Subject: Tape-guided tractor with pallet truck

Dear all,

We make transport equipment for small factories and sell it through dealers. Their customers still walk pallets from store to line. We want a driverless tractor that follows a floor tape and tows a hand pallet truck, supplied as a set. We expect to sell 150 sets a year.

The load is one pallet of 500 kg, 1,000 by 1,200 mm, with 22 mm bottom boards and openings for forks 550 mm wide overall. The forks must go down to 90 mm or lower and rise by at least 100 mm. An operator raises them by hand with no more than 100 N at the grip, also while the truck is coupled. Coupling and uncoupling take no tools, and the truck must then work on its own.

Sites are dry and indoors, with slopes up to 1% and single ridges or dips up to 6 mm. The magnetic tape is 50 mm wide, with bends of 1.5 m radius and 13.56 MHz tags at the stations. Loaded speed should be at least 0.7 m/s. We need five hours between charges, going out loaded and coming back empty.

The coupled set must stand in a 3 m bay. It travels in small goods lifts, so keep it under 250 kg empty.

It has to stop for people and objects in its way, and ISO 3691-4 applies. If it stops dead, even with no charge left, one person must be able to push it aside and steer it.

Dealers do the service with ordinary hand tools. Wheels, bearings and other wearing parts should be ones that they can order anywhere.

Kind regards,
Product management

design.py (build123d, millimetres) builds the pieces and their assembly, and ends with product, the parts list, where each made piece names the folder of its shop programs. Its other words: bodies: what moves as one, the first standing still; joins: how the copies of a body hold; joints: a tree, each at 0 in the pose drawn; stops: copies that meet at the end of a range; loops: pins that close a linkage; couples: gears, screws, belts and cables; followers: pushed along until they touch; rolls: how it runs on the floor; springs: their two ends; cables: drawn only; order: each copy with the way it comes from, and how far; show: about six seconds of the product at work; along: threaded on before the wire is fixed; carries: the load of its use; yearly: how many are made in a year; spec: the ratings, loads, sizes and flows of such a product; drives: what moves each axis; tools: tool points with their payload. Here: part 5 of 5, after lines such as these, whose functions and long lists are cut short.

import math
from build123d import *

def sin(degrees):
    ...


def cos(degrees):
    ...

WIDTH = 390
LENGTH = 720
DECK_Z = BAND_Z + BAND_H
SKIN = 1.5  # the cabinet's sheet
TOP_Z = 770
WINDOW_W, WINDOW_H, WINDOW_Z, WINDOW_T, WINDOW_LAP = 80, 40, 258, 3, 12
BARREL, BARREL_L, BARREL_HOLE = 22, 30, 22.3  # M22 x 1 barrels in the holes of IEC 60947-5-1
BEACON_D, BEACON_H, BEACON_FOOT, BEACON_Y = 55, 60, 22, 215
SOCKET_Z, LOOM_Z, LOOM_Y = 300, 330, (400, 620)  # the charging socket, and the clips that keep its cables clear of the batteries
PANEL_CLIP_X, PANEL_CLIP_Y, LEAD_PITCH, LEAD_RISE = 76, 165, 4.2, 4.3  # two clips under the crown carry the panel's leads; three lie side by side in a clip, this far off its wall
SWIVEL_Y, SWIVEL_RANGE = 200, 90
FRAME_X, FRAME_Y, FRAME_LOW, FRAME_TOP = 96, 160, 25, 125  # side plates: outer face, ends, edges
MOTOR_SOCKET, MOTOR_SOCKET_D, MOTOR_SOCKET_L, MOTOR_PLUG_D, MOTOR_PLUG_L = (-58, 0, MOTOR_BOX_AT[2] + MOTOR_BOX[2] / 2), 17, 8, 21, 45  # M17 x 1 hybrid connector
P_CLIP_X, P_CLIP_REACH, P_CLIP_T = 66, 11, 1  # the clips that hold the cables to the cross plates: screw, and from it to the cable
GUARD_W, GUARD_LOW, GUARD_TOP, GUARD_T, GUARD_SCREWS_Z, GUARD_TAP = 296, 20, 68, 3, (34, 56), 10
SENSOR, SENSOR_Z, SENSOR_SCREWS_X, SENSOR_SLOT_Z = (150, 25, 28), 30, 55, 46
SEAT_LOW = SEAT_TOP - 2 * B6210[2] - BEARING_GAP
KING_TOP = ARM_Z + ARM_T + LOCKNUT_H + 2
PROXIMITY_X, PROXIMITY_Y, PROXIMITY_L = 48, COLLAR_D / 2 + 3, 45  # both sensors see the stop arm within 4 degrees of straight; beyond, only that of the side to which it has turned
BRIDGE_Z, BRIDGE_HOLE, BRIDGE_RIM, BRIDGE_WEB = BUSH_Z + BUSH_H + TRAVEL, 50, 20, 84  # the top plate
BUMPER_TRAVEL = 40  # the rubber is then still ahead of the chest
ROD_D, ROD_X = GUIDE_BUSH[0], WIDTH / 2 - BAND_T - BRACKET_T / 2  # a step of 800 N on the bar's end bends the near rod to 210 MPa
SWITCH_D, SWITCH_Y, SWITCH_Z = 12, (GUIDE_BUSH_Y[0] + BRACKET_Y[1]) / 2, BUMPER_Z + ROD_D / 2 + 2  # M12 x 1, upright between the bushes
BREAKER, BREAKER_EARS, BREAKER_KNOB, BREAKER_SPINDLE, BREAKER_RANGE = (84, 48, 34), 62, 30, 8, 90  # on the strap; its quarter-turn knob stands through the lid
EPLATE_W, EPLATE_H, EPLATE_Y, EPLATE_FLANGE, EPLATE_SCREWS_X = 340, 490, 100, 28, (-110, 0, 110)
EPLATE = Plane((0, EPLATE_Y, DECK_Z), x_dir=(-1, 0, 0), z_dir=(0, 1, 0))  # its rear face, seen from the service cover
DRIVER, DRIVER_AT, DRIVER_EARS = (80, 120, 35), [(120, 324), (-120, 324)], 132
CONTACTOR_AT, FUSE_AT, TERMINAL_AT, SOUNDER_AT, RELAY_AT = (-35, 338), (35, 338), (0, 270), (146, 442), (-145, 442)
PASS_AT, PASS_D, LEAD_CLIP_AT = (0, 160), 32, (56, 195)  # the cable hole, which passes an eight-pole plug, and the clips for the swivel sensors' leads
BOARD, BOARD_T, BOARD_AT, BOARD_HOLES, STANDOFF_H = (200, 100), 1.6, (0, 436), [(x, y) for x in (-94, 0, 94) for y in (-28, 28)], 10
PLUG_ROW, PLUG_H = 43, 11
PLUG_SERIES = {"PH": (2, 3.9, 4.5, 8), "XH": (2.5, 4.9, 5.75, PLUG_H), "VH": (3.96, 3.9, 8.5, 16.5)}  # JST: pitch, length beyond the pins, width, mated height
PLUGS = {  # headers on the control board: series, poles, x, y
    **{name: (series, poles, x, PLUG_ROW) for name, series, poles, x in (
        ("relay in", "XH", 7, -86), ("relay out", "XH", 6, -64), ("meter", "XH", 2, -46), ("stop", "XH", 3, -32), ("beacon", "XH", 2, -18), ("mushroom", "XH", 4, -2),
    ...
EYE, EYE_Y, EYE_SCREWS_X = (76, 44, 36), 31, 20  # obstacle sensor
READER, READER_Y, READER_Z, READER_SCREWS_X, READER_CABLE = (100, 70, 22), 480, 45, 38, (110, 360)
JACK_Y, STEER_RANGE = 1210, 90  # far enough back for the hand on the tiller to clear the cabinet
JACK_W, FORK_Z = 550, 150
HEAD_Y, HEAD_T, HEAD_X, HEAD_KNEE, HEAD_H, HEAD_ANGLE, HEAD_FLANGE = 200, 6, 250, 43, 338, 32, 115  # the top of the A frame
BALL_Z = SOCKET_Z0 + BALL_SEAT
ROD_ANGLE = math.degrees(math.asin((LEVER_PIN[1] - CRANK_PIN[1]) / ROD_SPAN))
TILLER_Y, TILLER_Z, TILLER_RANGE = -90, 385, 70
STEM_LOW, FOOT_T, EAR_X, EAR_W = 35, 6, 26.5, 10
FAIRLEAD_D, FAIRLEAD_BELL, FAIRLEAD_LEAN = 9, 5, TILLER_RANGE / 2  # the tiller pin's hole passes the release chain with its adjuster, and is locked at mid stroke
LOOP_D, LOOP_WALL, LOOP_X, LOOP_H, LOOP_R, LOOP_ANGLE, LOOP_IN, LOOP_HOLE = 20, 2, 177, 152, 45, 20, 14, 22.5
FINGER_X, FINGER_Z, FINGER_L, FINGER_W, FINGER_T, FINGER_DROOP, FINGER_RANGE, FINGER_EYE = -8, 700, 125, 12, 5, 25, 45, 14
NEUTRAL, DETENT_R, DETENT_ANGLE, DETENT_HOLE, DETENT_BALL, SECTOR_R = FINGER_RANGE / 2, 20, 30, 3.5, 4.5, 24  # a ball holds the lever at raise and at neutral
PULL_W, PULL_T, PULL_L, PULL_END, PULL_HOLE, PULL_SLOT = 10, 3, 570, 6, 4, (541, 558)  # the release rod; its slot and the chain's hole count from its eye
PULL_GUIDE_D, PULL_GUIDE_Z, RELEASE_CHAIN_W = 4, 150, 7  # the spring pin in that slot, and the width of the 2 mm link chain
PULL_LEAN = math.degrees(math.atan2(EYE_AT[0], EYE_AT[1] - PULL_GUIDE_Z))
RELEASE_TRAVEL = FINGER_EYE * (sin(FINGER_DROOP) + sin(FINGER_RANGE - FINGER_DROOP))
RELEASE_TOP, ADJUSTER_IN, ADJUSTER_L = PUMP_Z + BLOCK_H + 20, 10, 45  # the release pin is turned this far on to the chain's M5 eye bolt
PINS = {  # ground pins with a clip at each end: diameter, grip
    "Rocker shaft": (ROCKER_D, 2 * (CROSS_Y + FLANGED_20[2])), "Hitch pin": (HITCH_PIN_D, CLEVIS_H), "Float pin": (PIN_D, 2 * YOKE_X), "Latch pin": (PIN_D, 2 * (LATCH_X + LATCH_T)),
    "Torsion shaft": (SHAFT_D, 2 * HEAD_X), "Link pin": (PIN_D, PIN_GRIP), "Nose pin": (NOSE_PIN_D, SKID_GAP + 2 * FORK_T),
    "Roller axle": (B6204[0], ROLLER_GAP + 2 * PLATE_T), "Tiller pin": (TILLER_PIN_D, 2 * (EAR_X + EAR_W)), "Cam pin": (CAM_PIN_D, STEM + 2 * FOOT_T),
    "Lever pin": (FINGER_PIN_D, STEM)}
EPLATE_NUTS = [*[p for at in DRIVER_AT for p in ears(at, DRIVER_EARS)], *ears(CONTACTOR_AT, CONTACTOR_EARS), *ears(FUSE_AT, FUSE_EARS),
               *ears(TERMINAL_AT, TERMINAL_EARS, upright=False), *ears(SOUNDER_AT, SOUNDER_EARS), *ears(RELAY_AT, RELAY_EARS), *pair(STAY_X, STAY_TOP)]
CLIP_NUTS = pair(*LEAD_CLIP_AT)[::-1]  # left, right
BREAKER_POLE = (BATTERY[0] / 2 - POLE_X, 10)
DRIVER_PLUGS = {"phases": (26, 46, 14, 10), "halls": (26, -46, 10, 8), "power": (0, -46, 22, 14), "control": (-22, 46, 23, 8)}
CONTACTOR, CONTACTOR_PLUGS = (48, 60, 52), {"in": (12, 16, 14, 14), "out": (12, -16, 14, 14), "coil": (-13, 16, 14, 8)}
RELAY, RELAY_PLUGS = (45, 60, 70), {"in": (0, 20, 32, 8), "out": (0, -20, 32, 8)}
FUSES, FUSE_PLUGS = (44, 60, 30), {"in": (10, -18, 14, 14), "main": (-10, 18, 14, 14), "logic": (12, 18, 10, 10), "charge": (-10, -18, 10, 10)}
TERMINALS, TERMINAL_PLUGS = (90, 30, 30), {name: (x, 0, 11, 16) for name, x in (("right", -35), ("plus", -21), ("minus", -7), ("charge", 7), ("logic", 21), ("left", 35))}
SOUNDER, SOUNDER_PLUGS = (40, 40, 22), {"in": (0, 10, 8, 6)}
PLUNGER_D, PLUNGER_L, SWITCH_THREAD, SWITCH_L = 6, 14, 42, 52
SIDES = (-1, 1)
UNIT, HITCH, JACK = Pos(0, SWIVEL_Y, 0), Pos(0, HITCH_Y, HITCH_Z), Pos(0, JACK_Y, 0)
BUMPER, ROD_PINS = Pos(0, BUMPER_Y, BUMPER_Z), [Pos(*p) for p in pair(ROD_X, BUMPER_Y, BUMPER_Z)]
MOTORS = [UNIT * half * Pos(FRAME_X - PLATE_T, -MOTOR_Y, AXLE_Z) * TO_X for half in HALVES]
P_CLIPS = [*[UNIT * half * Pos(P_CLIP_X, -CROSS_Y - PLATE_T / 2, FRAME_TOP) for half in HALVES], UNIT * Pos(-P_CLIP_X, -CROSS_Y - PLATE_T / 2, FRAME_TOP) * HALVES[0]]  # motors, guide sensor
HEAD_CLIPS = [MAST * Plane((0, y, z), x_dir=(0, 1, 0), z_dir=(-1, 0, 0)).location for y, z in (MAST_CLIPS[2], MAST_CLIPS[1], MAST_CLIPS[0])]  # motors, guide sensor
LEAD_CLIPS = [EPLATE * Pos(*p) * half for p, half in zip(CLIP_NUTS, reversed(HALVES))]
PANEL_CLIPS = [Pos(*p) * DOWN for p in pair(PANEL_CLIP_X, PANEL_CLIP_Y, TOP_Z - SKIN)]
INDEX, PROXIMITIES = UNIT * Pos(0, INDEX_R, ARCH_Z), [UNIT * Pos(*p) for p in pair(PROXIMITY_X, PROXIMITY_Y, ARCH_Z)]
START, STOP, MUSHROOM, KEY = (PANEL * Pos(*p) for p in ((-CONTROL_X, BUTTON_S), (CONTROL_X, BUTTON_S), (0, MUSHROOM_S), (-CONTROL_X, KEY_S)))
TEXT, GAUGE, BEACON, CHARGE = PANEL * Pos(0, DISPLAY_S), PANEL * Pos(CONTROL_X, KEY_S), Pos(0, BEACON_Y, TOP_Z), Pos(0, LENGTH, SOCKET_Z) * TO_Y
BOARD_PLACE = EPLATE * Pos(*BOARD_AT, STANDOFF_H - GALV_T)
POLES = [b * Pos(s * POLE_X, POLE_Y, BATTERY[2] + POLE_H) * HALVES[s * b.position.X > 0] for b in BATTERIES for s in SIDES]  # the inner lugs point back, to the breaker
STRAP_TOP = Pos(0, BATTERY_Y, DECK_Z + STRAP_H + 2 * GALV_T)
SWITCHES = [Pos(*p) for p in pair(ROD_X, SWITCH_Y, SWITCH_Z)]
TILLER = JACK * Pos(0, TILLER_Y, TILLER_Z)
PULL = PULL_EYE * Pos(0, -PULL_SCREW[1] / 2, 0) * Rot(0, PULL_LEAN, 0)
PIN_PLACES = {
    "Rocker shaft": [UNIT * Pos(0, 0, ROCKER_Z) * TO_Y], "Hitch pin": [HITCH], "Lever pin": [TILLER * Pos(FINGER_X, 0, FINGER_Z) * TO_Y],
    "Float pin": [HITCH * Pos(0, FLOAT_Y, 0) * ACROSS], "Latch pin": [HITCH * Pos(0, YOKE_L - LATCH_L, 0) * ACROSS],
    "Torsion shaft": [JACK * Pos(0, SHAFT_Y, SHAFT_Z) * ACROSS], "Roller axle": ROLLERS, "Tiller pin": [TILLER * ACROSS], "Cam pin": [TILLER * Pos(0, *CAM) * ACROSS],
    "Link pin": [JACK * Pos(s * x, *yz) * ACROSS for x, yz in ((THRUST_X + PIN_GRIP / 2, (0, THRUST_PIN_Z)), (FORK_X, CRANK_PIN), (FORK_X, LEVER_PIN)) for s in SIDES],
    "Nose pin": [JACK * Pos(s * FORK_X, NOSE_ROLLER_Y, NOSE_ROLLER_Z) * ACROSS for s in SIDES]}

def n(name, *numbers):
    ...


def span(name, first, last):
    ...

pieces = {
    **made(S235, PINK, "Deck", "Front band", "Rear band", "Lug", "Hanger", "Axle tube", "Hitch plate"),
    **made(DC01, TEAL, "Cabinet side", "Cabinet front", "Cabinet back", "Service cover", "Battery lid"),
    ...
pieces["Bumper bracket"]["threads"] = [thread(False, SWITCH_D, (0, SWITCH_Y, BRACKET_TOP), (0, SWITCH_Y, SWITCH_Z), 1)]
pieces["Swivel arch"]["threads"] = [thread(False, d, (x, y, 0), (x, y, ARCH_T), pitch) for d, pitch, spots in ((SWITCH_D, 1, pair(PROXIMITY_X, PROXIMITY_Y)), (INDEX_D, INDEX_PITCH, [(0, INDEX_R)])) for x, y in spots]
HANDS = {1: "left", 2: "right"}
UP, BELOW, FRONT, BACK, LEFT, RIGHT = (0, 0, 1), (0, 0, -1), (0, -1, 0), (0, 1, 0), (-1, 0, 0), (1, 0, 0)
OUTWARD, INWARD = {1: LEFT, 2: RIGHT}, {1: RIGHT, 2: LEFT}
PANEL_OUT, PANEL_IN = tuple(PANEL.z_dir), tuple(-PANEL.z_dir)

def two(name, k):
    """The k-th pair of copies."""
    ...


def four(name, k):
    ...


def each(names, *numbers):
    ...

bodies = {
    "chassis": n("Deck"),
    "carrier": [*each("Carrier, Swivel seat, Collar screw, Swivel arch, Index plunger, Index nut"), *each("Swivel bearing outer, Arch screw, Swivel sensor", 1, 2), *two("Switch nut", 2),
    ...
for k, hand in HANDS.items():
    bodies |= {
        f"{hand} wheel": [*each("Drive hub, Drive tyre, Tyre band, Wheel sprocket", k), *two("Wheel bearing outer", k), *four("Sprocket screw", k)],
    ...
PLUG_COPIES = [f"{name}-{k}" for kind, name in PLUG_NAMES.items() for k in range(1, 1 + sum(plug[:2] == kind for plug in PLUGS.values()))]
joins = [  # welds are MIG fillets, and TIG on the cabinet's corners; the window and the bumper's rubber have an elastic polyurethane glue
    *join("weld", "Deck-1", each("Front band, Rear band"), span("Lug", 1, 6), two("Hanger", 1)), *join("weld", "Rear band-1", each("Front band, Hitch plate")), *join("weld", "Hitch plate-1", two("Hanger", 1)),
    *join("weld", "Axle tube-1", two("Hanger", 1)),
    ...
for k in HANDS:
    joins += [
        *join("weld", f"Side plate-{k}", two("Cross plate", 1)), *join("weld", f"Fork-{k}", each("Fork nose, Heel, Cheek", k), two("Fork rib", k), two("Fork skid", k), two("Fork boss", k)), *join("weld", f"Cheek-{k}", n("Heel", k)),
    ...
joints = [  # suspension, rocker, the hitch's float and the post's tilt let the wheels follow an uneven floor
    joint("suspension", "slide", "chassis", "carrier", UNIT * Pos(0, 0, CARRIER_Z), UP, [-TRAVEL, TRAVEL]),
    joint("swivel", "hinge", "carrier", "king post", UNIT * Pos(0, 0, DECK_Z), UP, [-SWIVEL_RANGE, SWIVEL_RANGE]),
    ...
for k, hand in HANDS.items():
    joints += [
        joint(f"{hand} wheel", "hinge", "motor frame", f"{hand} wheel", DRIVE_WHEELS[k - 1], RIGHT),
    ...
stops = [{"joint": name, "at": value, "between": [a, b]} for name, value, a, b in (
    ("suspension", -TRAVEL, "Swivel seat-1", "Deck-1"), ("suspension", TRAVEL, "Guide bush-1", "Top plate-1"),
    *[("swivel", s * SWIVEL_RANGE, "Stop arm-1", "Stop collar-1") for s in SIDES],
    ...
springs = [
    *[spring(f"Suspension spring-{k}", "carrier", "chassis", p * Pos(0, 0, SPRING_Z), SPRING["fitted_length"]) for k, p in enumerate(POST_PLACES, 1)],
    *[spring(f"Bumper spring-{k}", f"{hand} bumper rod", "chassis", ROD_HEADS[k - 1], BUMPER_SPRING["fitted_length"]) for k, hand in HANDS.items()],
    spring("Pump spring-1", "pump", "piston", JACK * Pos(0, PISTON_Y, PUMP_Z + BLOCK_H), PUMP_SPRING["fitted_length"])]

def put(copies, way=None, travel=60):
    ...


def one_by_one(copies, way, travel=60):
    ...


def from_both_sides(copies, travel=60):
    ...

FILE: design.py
def group(name, way, travel, *steps):
    return [{"group": name, "steps": list(steps)}, put([f"@{name}"], way, travel)]


def pin_in(name, k=1, way=RIGHT):
    """A pin along x and its clips: E-clips come from the front, circlips over the ends."""
    d, grip = PINS[name]
    ends = two(f"{name} clip", k)
    return [put(n(name, k), way, grip + 30), *([put(ends, FRONT, 25)] if d < 20 else from_both_sides(ends, 20))]


def bearing(k, name="Wheel bearing"):
    return [f"{name} inner-{k}", f"{name} outer-{k}"]


def wheel_on(k, side, first, last=()):
    """Wheel k gets its bearings aside, comes up beside its axle, goes on, and is capped."""
    return [{"group": f"wheel {k}", "steps": [*first, put(bearing(2 * k - 1), INWARD[side]), put(n("Bearing spacer", k), OUTWARD[side]), put(bearing(2 * k), OUTWARD[side]), *last]},
            {"put": [f"@wheel {k}"], "path": [[OUTWARD[side][0] * (45 if k > 4 else 90), 0, 0], [0, 0, -190]]},
            put(n("End cap", k), OUTWARD[side]), put(n("Wheel screw", k), OUTWARD[side])]


def drive_side(k):
    out = OUTWARD[k]
    return [put(each("Gearmotor, Gearmotor shaft, Brake lever", k), UP, 150), put(n("Motor plug", k), out, 20), put(four("Motor washer", k), out), put(four("Motor screw", k), out), put(n("Shaft key", k), BELOW, 20),
            put(n("Motor sprocket", k), out), put(n("Sprocket set screw", k), BACK if k == 1 else FRONT, 25), put(n("Axle spacer", k), out, 90),
            put(n("Chain guard", k), out, 90), put(two("Chain guard screw", 2 * k), UP),
            *wheel_on(k, k, [put(n("Drive hub", k)), put(each("Drive tyre, Tyre band", k), INWARD[k])], [put(n("Wheel sprocket", k), INWARD[k]), put(four("Sprocket screw", k), INWARD[k])]),
            {"put": n("Chain", k), "in_place": "opened"}, put(n("Chain cover", k), out, 90), put(two("Chain guard screw", 2 * k - 1), UP)]


def bumper_bracket(k):
    """The switch is set on the rod's neck at the bench."""
    return [*group(f"bumper bracket {k}", BELOW, 90, put(n("Bumper bracket", k)), put(n("Bumper bush", 2 * k - 1), FRONT), put(n("Bumper bush", 2 * k), BACK),
                   put(n("Bumper spring", k), FRONT, 90), put(n("Bumper rod", k), FRONT, 130), put(n("Bumper clip", k), BELOW, 30),
                   *group(f"bumper switch {k}", UP, 60, put(each("Bumper switch, Switch plunger", k)), put(n("Switch nut", k), BELOW))),
            put(two("Bracket screw", k), OUTWARD[k])]


def roller_gear(k):
    arms, levers = two("Roller arm", k), two("Roller lever", k)
    return [*group(f"push rod {k}", BELOW, 60, put(n("Push rod", k)),
                   *[step for i, way in ((2 * k - 1, -1), (2 * k, 1)) for step in group(f"eye bolt {i}", (0, way * cos(ROD_ANGLE), way * sin(ROD_ANGLE)), 60,
                                                                                       put(n("Eye bolt", i)), put(n("Rod nut", i), (0, -way * cos(ROD_ANGLE), -way * sin(ROD_ANGLE))))]),
            *pin_in("Link pin", 2 + k, OUTWARD[k]),
            *group(f"roller arm {k}", BACK, 80, put(n("Pivot tube", k)), *from_both_sides(levers, 100), *from_both_sides(arms), *from_both_sides(two("Pin bush", 1 + k)),
                   *group(f"load roller {k}", BELOW, 90, put(each("Load roller, Roller tyre", k)), put(bearing(11 + 2 * k), LEFT), put(n("Roller spacer", k), RIGHT, 90), put(bearing(12 + 2 * k), RIGHT)),
                   put(two("Roller shim", k), BELOW), *pin_in("Roller axle", k)),
            *pin_in("Link pin", 4 + k, OUTWARD[k])]


tractor = [
    put(n("Deck")), put(n("Front band"), FRONT, 380), put(n("Rear band"), BACK, 380), put(span("Lug", 1, 6), UP), put(two("Hanger", 1), BELOW, 100), put(n("Axle tube"), BELOW), put(n("Hitch plate"), BACK),
    put(span("Cable gland", 1, 3), UP), put(n("Rear axle"), RIGHT, 380), *from_both_sides(two("Axle spacer", 2), 90),
    *[step for k in HANDS for step in wheel_on(2 + k, k, [put(each("Rear wheel, Rear tyre", k))])],
    put(four("Guide post", 1), UP), put(span("End cap", 7, 10), BELOW), put(four("Post screw", 1), BELOW, 90),
    *group("swivel", UP, 170, put(n("Swivel seat")), put(bearing(1, "Swivel bearing"), BELOW), put(n("Swivel spacer", 1), UP), put(bearing(2, "Swivel bearing"), UP),
           put(n("Carrier"), UP), put(four("Seat screw", 1), UP), put(four("Guide bush", 1), BELOW, 120), put(span("Bush screw", 1, 16), BELOW), put(n("Stop collar"), UP), put(n("Collar screw"), UP)),
    *bumper_bracket(1), *bumper_bracket(2),
    *group("bumper", FRONT, 60, put(n("Bumper tube")), *from_both_sides(two("Bumper plug", 1)), put(n("Bumper rubber"), FRONT)), put(two("Bumper pin", 1), UP, 40),
    *group("drive unit", BELOW, 300, put(n("Side plate", 1)), put(two("Cross plate", 1), RIGHT), put(n("Side plate", 2), RIGHT), put(n("Rocker bush", 1), BACK, 20), put(n("Rocker bush", 2), FRONT, 20),
           put(n("King post"), UP), *from_both_sides(two("Port bush", 1)), put(n("Rocker shaft"), BACK, 120), put(n("Rocker shaft clip", 1), FRONT, 20), put(n("Rocker shaft clip", 2), BACK, 20), put(n("Wheel axle", 1), RIGHT, 330),
           *drive_side(1), *drive_side(2), put([*two("Motor cable clip", 1), *n("Sensor cable clip")], UP), put(span("Clip screw", 1, 3), UP),
           *group("guard", FRONT, 60, put(n("Guard")), put(n("Guide sensor"), FRONT), put(two("Guide sensor screw", 1), BACK)), put(four("Guard screw", 1), FRONT)),
    put(n("Swivel spacer", 2), UP), put(n("Stop arm"), UP), put(n("Locknut"), UP), put(n("Stop collar", 2, 3), UP),
    *group("arch", UP, 100, put(n("Swivel arch")), *group("index plunger", UP, 40, put(each("Index plunger, Index pin")), put(n("Index nut"), BELOW)), put(two("Swivel sensor", 1), UP), put(two("Switch nut", 2), UP)),
    put(two("Arch screw", 1), UP), put(four("Suspension spring", 1), UP, 120), put(n("Top plate"), UP), put(n("Swivel grommet"), UP), put(span("End cap", 11, 14), UP), put(four("Post screw", 2), UP),
    put(n("Cable mast"), UP), put(two("Mast screw", 1), UP), put([*two("Motor cable clip", 2), *n("Sensor cable clip", 2)], LEFT), put(span("Clip screw", 4, 6), LEFT),
    *group("reader", BELOW, 200, put(n("Card reader")), put(two("Reader screw", 1), BELOW, 170), put(two("Reader spacer", 1), UP, 150)),
    *group("clevis", BACK, 60, put(n("Clevis back")), put(two("Clevis ear", 1), BACK), put(two("Hitch stop", 1), UP, 110)), put(four("Hitch bolt", 1), BACK, 100),
    *group("yoke", BACK, 90, put(n("Yoke web")), put(two("Yoke cheek", 1), UP),
           *group("knuckle", FRONT, 110, put(n("Knuckle")), put(n("Hitch bush", 1), BELOW), put(n("Hitch bush", 2), UP), *from_both_sides(two("Float bush", 1))), *pin_in("Float pin")),
    put(n("Hitch pin"), UP, 120), put(n("Hitch pin clip", 1), BELOW, 20), put(n("Hitch pin clip", 2), UP, 20),
    put(n("Sensor bracket"), UP), put(two("Sensor bracket screw", 1), UP, 100), put(n("Obstacle sensor"), UP), *from_both_sides(two("Tilt screw", 1)),
    *group("electrics", UP, 150, put(n("Electrical plate")), put([*span("Standoff", 1, 6), *span("Gear nut", 1, len(EPLATE_NUTS + CLIP_NUTS))], FRONT), put(n("Plate grommet"), BACK),
           put([*each("Motor driver, Plate stay", 1, 2), *each("Contactor, Fuse box, Terminal block, Sounder, Safety relay")], BACK), put(span("Gear screw", 1, len(EPLATE_NUTS)), BACK, 90),
           *group("control board", BACK, 60, put(n("Control board")), put(PLUG_COPIES, BACK)), put(span("Board screw", 1, 6), BACK)),
    put([*span("Plate screw", 1, 3), *two("Stay screw", 1)], UP), put(two("Sensor cable clip", 2), BACK, 30), put(n("Clip screw", 7, 8), BACK, 30),
    put(n("Battery tray"), UP), *one_by_one(two("Battery", 1), UP),
    *group("strap", UP, 200, put(n("Battery strap")), put(two("Breaker stud", 1), BELOW, 200), put(n("Strap pad"), BELOW, 200), put(each("Battery breaker, Breaker knob"), UP), put(two("Breaker nut", 1), UP)),
    put(two("Strap screw", 1), UP),
    put(four("Cable lug", 1), UP), put(four("Pole screw", 1), UP), put(four("Pole boot", 1), UP),
    *group("cabinet", UP, 650, put(n("Cabinet side", 1)), put(n("Cabinet front"), RIGHT), put(n("Cabinet back"), RIGHT), put(n("Cabinet side", 2), RIGHT),
           put(span("Cover nut", 1, 6), BELOW, 20), put(n("Window"), BACK), put(two("Cable clip", 1), RIGHT), put(two("Cable clip", 2), BELOW),
           *[put(unit, PANEL_OUT) for unit in ([*two("Button", 1), *each("Start cap, Stop cap")], each("Emergency stop, Mushroom"), each("Key switch, Switch key"), n("Battery meter"),
                                               [*each("Display, Screen"), *span("Cursor key", 1, 6), *span("Function key", 1, 3)])],
           put(each("Beacon, Beacon lens"), UP), put(n("Charging socket"), BACK), put(four("Panel nut", 1), PANEL_IN, 40), put(n("Panel nut", 5), BELOW, 40), put(n("Panel nut", 6), FRONT, 40),
           put(four("Display nut", 1), PANEL_IN, 45)),
    put(span("Cabinet screw", 1, 3), LEFT), put(span("Cabinet screw", 4, 6), RIGHT), *from_both_sides(two("Access plug", 1)),
    put(n("Service cover"), BACK), put(span("Cover lock", 1, 4), BACK), put(n("Battery lid"), UP), put(span("Cover screw", 1, 6), UP)]

jack = [  # each cheek's tail is welded along its open, inboard side before the ribs go in; the ribs follow from the outside in, each welded from its inboard side
    put(n("Head")), *[step for k in HANDS for step in group(f"fork {k}", BELOW, 80, put(n("Fork", k)), put([*two("Fork skid", k), *two("Fork boss", k)], BELOW, 80), put(n("Fork nose", k), BACK, 100))],
    put(two("Cheek", 1), BELOW, 110), put(n("Fork rib", 1, 4), BELOW), put(n("Fork rib", 2, 3), BELOW), *from_both_sides(two("Heel", 1)),
    put(n("Head brace"), FRONT), put(n("Head rib"), FRONT), *group("head cap", UP, 60, put(n("Head cap")), put(n("Ram socket"), BELOW)),
    *group("lifting gear", BELOW, 200, put(n("Torsion tube")), *from_both_sides(two("Lift arm", 1), 120), *from_both_sides(n("Crank", 2, 3), 90), *from_both_sides(n("Crank", 1, 4)),
           *from_both_sides(two("Torsion bush", 1)), *from_both_sides(two("Pin bush", 1)), *roller_gear(1), *roller_gear(2)),
    *pin_in("Torsion shaft"), *[step for k in HANDS for step in (put(n("Fork pin", k), OUTWARD[k], 190), put(n("Fork spring pin", k), BELOW), put(n("Nose roller", k), BELOW), *pin_in("Nose pin", k, OUTWARD[k]))],
    *group("pump", BELOW, 100, put(each("Pump, Ram, Piston, Release pin")), put(n("Ram ball"), UP),
           put(n("Pump spring"), UP, 150), put(n("Piston cap"), UP), put(n("Piston screw"), FRONT),
           put(each("Thrust bearing lower, Thrust bearing upper"), BELOW, 170),
           *group("thrust plate", BELOW, 160, put(n("Thrust plate")), *from_both_sides(two("Thrust ear", 1)), put(two("Steering stop", 1), UP), put(n("Thrust bush"), UP)),
           put(n("Post clip"), BELOW, 140), put(n("Jack axle"), RIGHT, 150), put(n("Axle pin"), FRONT),
           *[step for k in HANDS for step in wheel_on(4 + k, k, [put(each("Jack wheel, Jack tyre", k))])]),
    put(n("Ram screw"), RIGHT), *[step for k in HANDS for step in pin_in("Link pin", k, OUTWARD[k])],
    *group("tiller", FRONT, 100, put(n("Tiller stem")), *from_both_sides(two("Tiller foot", 1)), *[put(n("Tiller loop", k), (s * cos(LOOP_ANGLE), 0, sin(LOOP_ANGLE))) for k, s in zip(HANDS, SIDES)],
           put(n("Finger lever"), RIGHT, 50), put(n("Lever spacer"), UP, 100), put(n("Lever pin"), FRONT, 70), put(two("Lever pin clip", 1), LEFT, 25),
           put(n("Release rod"), BELOW, 700), put(n("Release screw"), FRONT, 40), put(n("Release guide pin"), FRONT),
           put(n("Rivet nut"), BACK), put(each("Detent, Detent ball"), BACK), put(n("Stem plug"), UP), put(n("Cam roller"), FRONT), *pin_in("Cam pin")),
    # The chain and its adjuster hang from the rod. They drop through the tiller pin while its hole stands upright; the pin is then turned and locked.
    *pin_in("Tiller pin"), *group("adjuster", UP, 20, put(n("Chain adjuster")), put(n("Adjuster nut"), BELOW)), put(n("Tiller spring pin"), (0, -sin(FAIRLEAD_LEAN), cos(FAIRLEAD_LEAN)))]

order = [*tractor, *group("jack", BACK, 250, *jack), {"put": n("Latch"), "path": [[0, 0, 30], [0, -150, 0], [0, 0, 30], [150, 0, 0]]}, *pin_in("Latch pin"), put(n("Lock pin"), RIGHT, 110)]


# Supply rails
#   battery, 24 V 40 Ah from two 12 V blocks, linked through the 50 A isolator and breaker: the 40 A fuse, the contactor, the terminal block, and from it 2 x 4 mm2 to each driver (10 A rated, 20 A peak)
#   logic, 24 V 3 A from the fuse box through the key switch to the control board (1.5 A): display, meter, beacon, sounder, guide, obstacle and swivel sensors, reader, safety relay, the contactor's coil and both brakes
#   5 V 1 A from the board's converter: microcontroller and RS-485
#   charge, 28.8 V 8 A from the socket through the 10 A fuse to the battery's side of the contactor
# Each gearmotor has one hybrid cable, with three phases, Hall sensors, brake and the hand release's contact. It unplugs at the motor, so that a motor is changed with the cable left in place.
# At its top it ends in three staggered plugs: phases (14 x 10, two 13 A contacts each), Halls (10 x 8) and brake. Each passes the port bush and the king post, as the guide sensor's does.
# These three cables, rated for 360 degrees a metre, are clipped to the motor frame and to the mast. Between, they twist over 400 mm, and their bow takes the suspension's stroke.
# The brake's plug goes to the board, so that no driver can hold a brake off.
# Each driver takes speed, direction, enable and low speed from the board, and returns speed pulses and its alarm, through optocouplers on an eight-pole plug.
# The panel's leads are clipped under the crown. They hang out of the service opening while the cabinet is lowered or lifted, and plug into the board's top row.
# The board's plugs are keyed by series and pole count, with spare poles left empty: leads that can be swapped have the same pin-out.
# The leads of bumper switches and reader pass their glands with bare crimps, and get their housings on the open chassis.
# The mushroom button and both bumper switches lie in both channels of the safety relay, and each brake lever's contact in one, so that nothing drives with a lever lifted.
# The start button resets the relay, through the contactor's mirror contact.
# One of the relay's contacts feeds the contactor's coil and the drivers' enable, the other the brakes. Both are fed through the charging socket's contact and the obstacle sensor's.
# Two outputs choose that sensor's field by the floor tags. With both off it looks ahead: it slows the train to 0.15 m/s from 3 m, stops it at 1.2 m, and opens its contact at 0.8 m.
# One output gives the short field of a left or right bend (contact at 0.25 m); both mute it, for stations and jogging. Either also holds both drivers to 0.15 m/s, by wire.
# Loaded, the train stops from full speed in 0.45 m, and from 0.15 m/s within the bumper's travel.
# The two swivel sensors tell straight, left and right, and the wheels' pulses count the angle from there. Before each start the unit swings across straight, which also proves the index plunger lifted.
# Off the tape, the display's cursor keys jog and steer the tractor while they are held. The key's third position lifts the brakes with all else dead; with a flat battery the levers do it.
# To push the train, the unit is turned by a foot on its guard, and the index plunger behind the service cover locks it straight, or at 30 or 60 degrees to either side.

def cable(d, colour, *stations):
    """Stations: (point, direction), on the chassis unless a body is named first."""
    return {"d": d, "finish": f"{colour} rubber", "through": [[s[0] if len(s) == 3 else "chassis", list(s[-2]), list(Vector(s[-1]).normalized())] for s in stations]}


def on_gear(place, size, plug):
    return (EPLATE * Pos(place[0] + plug[0], place[1] + plug[1], size[2] + PLUG_H)).position


def on_board(name):
    series, poles, x, y = PLUGS[name]
    return (BOARD_PLACE * Pos(x, y, BOARD_T + PLUG_SERIES[series][-1])).position


def on_driver(k, plug):
    return on_gear(DRIVER_AT[k - 1], DRIVER, DRIVER_PLUGS[plug])


def on_contactor(plug):
    return on_gear(CONTACTOR_AT, CONTACTOR, CONTACTOR_PLUGS[plug])


def on_fuses(plug):
    return on_gear(FUSE_AT, FUSES, FUSE_PLUGS[plug])


def on_terminals(plug):
    return on_gear(TERMINAL_AT, TERMINALS, TERMINAL_PLUGS[plug])


def on_pole(k):
    return (POLES[k - 1] * Pos(0, -24, 4.5)).position


def arch(d, colour, a, b):
    """Between two plugs that face the service cover."""
    chord = Vector(b.X - a.X, 0, b.Z - a.Z)
    return cable(d, colour, (a, BACK), (Vector((a.X + b.X) / 2, max(a.Y, b.Y) + min(chord.length / 2, 55), (a.Z + b.Z) / 2), chord), (b, FRONT))


def up_to_board(name, y):
    end = on_board(name)
    return [((end.X, y, end.Z - 45), UP), (end, FRONT)]


def from_panel(place, depth, name, k, slot, *before):
    """Over the plate's top edge to clip k under the crown, and down in a loop to the board."""
    start, end, held = (place * Pos(0, 0, -depth)).position, on_board(name), (PANEL_CLIPS[k - 1] * Pos(slot * LEAD_PITCH, 0, LEAD_RISE)).position
    before = before or [(start + (0, 20, -7), (0, 1, 0.1))]
    return cable(4, "grey", (start, PANEL_IN), *before, (held - (0, 8, 0), BACK), (held + (0, 8, 0), BACK), (((held.X + end.X) / 2, 235 + 5 * slot, 715), (end.X - held.X, 0, -90)), (end, FRONT))


def through_plate(x):
    return [((x, EPLATE_Y - 12, DECK_Z + PASS_AT[1]), BACK), ((x, EPLATE_Y + 25, DECK_Z + PASS_AT[1]), BACK), ((3 * x, 165, DECK_Z + PASS_AT[1] + 60), UP)]


def in_clip(place, d):
    return (place * Pos(P_CLIP_REACH, 0, d / 2 + P_CLIP_T)).position


def through_swivel(x, y, k, d):
    """Up the king post, and in a bow to clip k on the mast."""
    held = in_clip(HEAD_CLIPS[k - 1], d)
    return [("king post", (x, SWIVEL_Y + y, SEAT_LOW - 3), UP), ("king post", (x, SWIVEL_Y + y, KING_TOP - 30), UP), ((x, SWIVEL_Y + y, BRIDGE_Z), UP),
            ((x - 25, (SWIVEL_Y + held.Y) / 2, 400), UP), (held - (0, 0, 8), UP), (held + (0, 0, 8), UP)]


cables = [
    cable(7, "red", (on_pole(1), FRONT), ((-105, 270, 415), (0.4, -1, 0.7)), (on_fuses("in"), FRONT)),
    cable(7, "black", (on_pole(4), FRONT), ((105, 260, 405), (-0.2, -1, 0.2)), ((55, 180, 440), (-1, -0.1, 0.5)), (on_terminals("minus"), FRONT)),
    *[cable(7, "red", (on_pole(k), BACK), ((STRAP_TOP * Pos(s * BREAKER_POLE[0], -BREAKER[1] / 2 - 4, BREAKER_POLE[1])).position, BACK)) for k, s in zip((2, 3), SIDES)],
    arch(6, "red", on_fuses("main"), on_contactor("in")), arch(6, "red", on_contactor("out"), on_terminals("plus")),
    arch(3, "red", on_fuses("logic"), on_board("supply")), arch(3, "black", on_terminals("logic"), on_board("supply")),
    arch(4, "grey", on_contactor("coil"), on_board("coil")), arch(4, "grey", on_gear(SOUNDER_AT, SOUNDER, SOUNDER_PLUGS["in"]), on_board("sounder")),
    *[arch(5, "yellow", on_gear(RELAY_AT, RELAY, plug), on_board(f"relay {name}")) for name, plug in RELAY_PLUGS.items()],
    *[cable(4, colour, ((0, LENGTH - BARREL_L, SOCKET_Z + z), FRONT), ((-50, 660, LOOM_Z - 15 + z), LEFT), ((-150, 660, LOOM_Z + z), LEFT),
            *[((SKIN + LEAD_RISE - WIDTH / 2, y, LOOM_Z + z), FRONT) for y in (LOOM_Y[1] + 8, LOOM_Y[0] - 8)], ((-140, 270, 400 + z), (0.6, -1, 1.2)), (end, FRONT))
      for colour, z, end in (("grey", LEAD_PITCH, on_board("charge")), ("red", 0, on_fuses("charge")), ("black", -LEAD_PITCH, on_terminals("charge")))],
    from_panel(START, BARREL_L, "start", 1, -1), from_panel(STOP, BARREL_L, "stop", 2, 1), from_panel(MUSHROOM, BARREL_L, "mushroom", 2, -1),
    from_panel(KEY, BARREL_L, "key", 1, 0, ((-98, 66, 655), (1, 0.6, 0.7)), ((-84, 92, 715), (0.1, 0.6, 1))),
    from_panel(GAUGE, 20, "meter", 2, 0, ((98, 62, 660), (-1, 0.6, 0.7)), ((84, 92, 715), (-0.1, 0.6, 1))),
    from_panel(TEXT, 42, "display", 1, 1, ((-28, 72, 640), (-1, 0.2, 0.2)), ((-64, 90, 712), (-0.1, 0.5, 1))),
    cable(4, "grey", ((0, BEACON_Y, TOP_Z - BARREL_L), BELOW), (on_board("beacon"), FRONT)),
    cable(6, "grey", ((0, EYE_Y + 10, WINDOW_Z + EYE[2] / 2 + 8), UP), *through_plate(0), *up_to_board("obstacle", 185)),
    cable(5, "grey", ((0, READER_Y - 15, READER_Z + READER[2] + 10), UP), ((55, 420, 130), (1, -0.9, 0.3)), ((*READER_CABLE, DECK_Z - 12), UP), ((*READER_CABLE, DECK_Z + 28), UP),
          ((20, 320, 370), (-1, -0.4, 0.8)), ((-50, 260, 470), (0, -0.7, 1)), *up_to_board("reader", 195)),
    cable(5, "grey", ("motor frame", (0, SWIVEL_Y - FRAME_Y - GUARD_T - SENSOR[1] / 2, SENSOR_Z + SENSOR[2] + 8), UP), ("motor frame", (-35, 62, 132), (-1, 1, 0.1)),
          ("motor frame", in_clip(P_CLIPS[2], 5), BACK), ("king post", (-31, SWIVEL_Y - 5, 149), RIGHT), *through_swivel(0, -7, 3, 5), (on_board("guide"), FRONT)),
    cable(RELEASE_CHAIN_W, "grey", ("release rod", (PULL * Pos(0, 0, -PULL_L - PULL_END)).position, BELOW), ("tiller", (TILLER * Pos(0, 0, STEM_LOW + 15)).position, BELOW),
          ("pump", TILLER.position, (0, sin(FAIRLEAD_LEAN), -cos(FAIRLEAD_LEAN))), ("release pin", (JACK * Pos(0, TILLER_Y, RELEASE_TOP - ADJUSTER_IN + ADJUSTER_L)).position, BELOW)) | {"finish": "steel"}]
for (k, hand), s in zip(HANDS.items(), SIDES):
    cables += [
        arch(7, "black", on_terminals(hand), on_driver(k, "power")), arch(5, "grey", on_driver(k, "control"), on_board(f"{hand} driver")),
        arch(3, "orange", on_driver(k, "phases"), on_driver(k, "halls")), arch(4, "orange", on_driver(k, "phases"), on_board(f"{hand} brake")),
        cable(8, "orange", ("motor frame", (MOTORS[k - 1] * Pos(*MOTOR_SOCKET) * Pos(0, 0, MOTOR_PLUG_L)).position, OUTWARD[k]), ("motor frame", in_clip(P_CLIPS[k - 1], 8), (0, s, 0)),
              ("king post", (s * 33, SWIVEL_Y + 2, 143), INWARD[k]), ("king post", (s * 14, SWIVEL_Y + 3, 151), (-s, 0, 1)),
              *through_swivel(s * 6, 3, k, 8), *[((-50, 250, 575), LEFT)] * (s < 0), (on_driver(k, "phases"), FRONT)),
        cable(5, "grey", ("carrier", (PROXIMITIES[k - 1] * Pos(0, 0, PROXIMITY_L)).position, UP), ("carrier", (s * PROXIMITY_X, SWIVEL_Y - 7, 306), FRONT), ((s * 52, 135, 314), (0, -1, 0.6)),
              *[(in_clip(LEAD_CLIPS[k - 1], 5) + (0, 0, z), UP) for z in (-8, 8)], ((s * 70, 150, 490), (0, 0.4, 1)), *up_to_board(f"{hand} swivel", 175)),
        cable(5, "grey", ((SWITCHES[k - 1] * Pos(0, 0, SWITCH_L)).position, UP), ((s * ROD_X, SWITCH_Y, DECK_Z + 50), UP),
              ((s * 55, 50, DECK_Z + PASS_AT[1]), INWARD[k]), *through_plate(s * 7), *up_to_board(f"{hand} bumper", 185))]


def jack_at(lift, tilt, lever=0, tiller=0):
    return {"jack lift": lift, "post tilt": tilt, "finger lever": lever, "tiller": tiller, "hitch": 0, "hitch float": 0}


MOTOR_TORQUE = 200 / (3000 * math.pi / 30) * 30 * 0.85  # N m at the wheel: 200 W at 3000 rpm, 30:1, 85% through gearhead and chain
PAYLOAD_KG = 500

product = {
    "name": "Tape-guided pallet jack AGV",
    "yearly": 150,
    "pieces": pieces, "bodies": bodies, "joins": joins, "joints": joints, "stops": stops, "springs": springs, "cables": cables, "order": order,

    "loops": [{"between": ["ram", "forks"], "type": "ball", "at": [0, JACK_Y, BALL_Z]},
              {"between": ["bumper", "right bumper rod"], "type": "slot", "at": list(ROD_PINS[1].position), "axis": list(UP), "along": list(RIGHT)},
              {"between": ["release rod", "tiller"], "type": "slot", "at": [0, PULL.position.Y, TILLER_Z + PULL_GUIDE_Z], "axis": list(FRONT), "along": [sin(PULL_LEAN), 0, cos(PULL_LEAN)]},
              *[{"between": [f"{hand} push rod", f"{hand} roller arm"], "at": list(PIN_PLACES["Link pin"][3 + k].position), "axis": list(RIGHT)} for k, hand in HANDS.items()]],
    "couples": [*[{"follows": f"{hand} motor", "drive": f"{hand} wheel", "between": [f"Motor sprocket-{k}", f"Wheel sprocket-{k}"], "belt": f"Chain-{k}"} for k, hand in HANDS.items()],
                {"follows": "release valve", "drive": "release rod", "ratio": -RELEASE_TRAVEL / FINGER_RANGE, "cable": True}],  # the chain follows the lever's sine
    "followers": [{"joint": "piston", "between": ["Piston cap-1", "Cam roller-1"], "toward": 1}, {"joint": "detent", "between": ["Detent ball-1", "Finger lever-1"], "toward": -1},
                  *[{"joint": f"{hand} plunger", "between": [f"Switch plunger-{k}", f"Bumper rod-{k}"], "toward": -1} for k, hand in HANDS.items()]],
    "drives": [{"joint": f"{hand} wheel", "by": [f"Gearmotor-{k}", f"Gearmotor shaft-{k}"], "rated": round(MOTOR_TORQUE), "peak": 2 * round(MOTOR_TORQUE), "speed": 600, "brake": True} for k, hand in HANDS.items()],
    "tools": [{"on": "Fork-1", "at": [0, JACK_Y + HEAD_Y + 600, FORK_Z], "payload_kg": PAYLOAD_KG}],
    "rolls": {"along": list(FRONT), "wheels": [[f"{hand} {name}", f"{tyre}-{k}"] for name, tyre in (("wheel", "Drive tyre"), ("rear wheel", "Rear tyre"), ("jack wheel", "Jack tyre"), ("load roller", "Roller tyre"))
                                               for k, hand in HANDS.items()]},
    "carries": [{"on": two("Fork", 1), "newtons": PAYLOAD_KG * 9.81}],
    "show": [
        {"light": True, "seconds": 0.2}, {"move": {"roll": 1000}, "seconds": 1.6},
        *[{"move": {"left bumper": left * BUMPER_TRAVEL, "right bumper": right * BUMPER_TRAVEL}, "seconds": 0.2} for left, right in ((1, 0), (1, 1), (0, 1), (0, 0))],
        {"move": {"swivel": 50, "hitch": 30, "jack steering": -25}, "seconds": 1}, {"move": {"swivel": 0, "hitch": 0, "jack steering": 0}, "seconds": 0.8},
        {"move": jack_at(-25, 0.12, FINGER_RANGE), "seconds": 0.4}, {"move": jack_at(-50, 0.98, FINGER_RANGE), "seconds": 0.4},
        {"move": jack_at(-50, 0.98), "seconds": 0.2}, {"move": jack_at(-42, 0.61, tiller=TILLER_RANGE), "seconds": 0.6}, {"move": jack_at(-42, 0.61), "seconds": 0.4},
        {"move": jack_at(-42, 0.61, NEUTRAL), "seconds": 0.2}],
    "spec": {"grams": 185000, "volts": 24, "watts": 420},
}
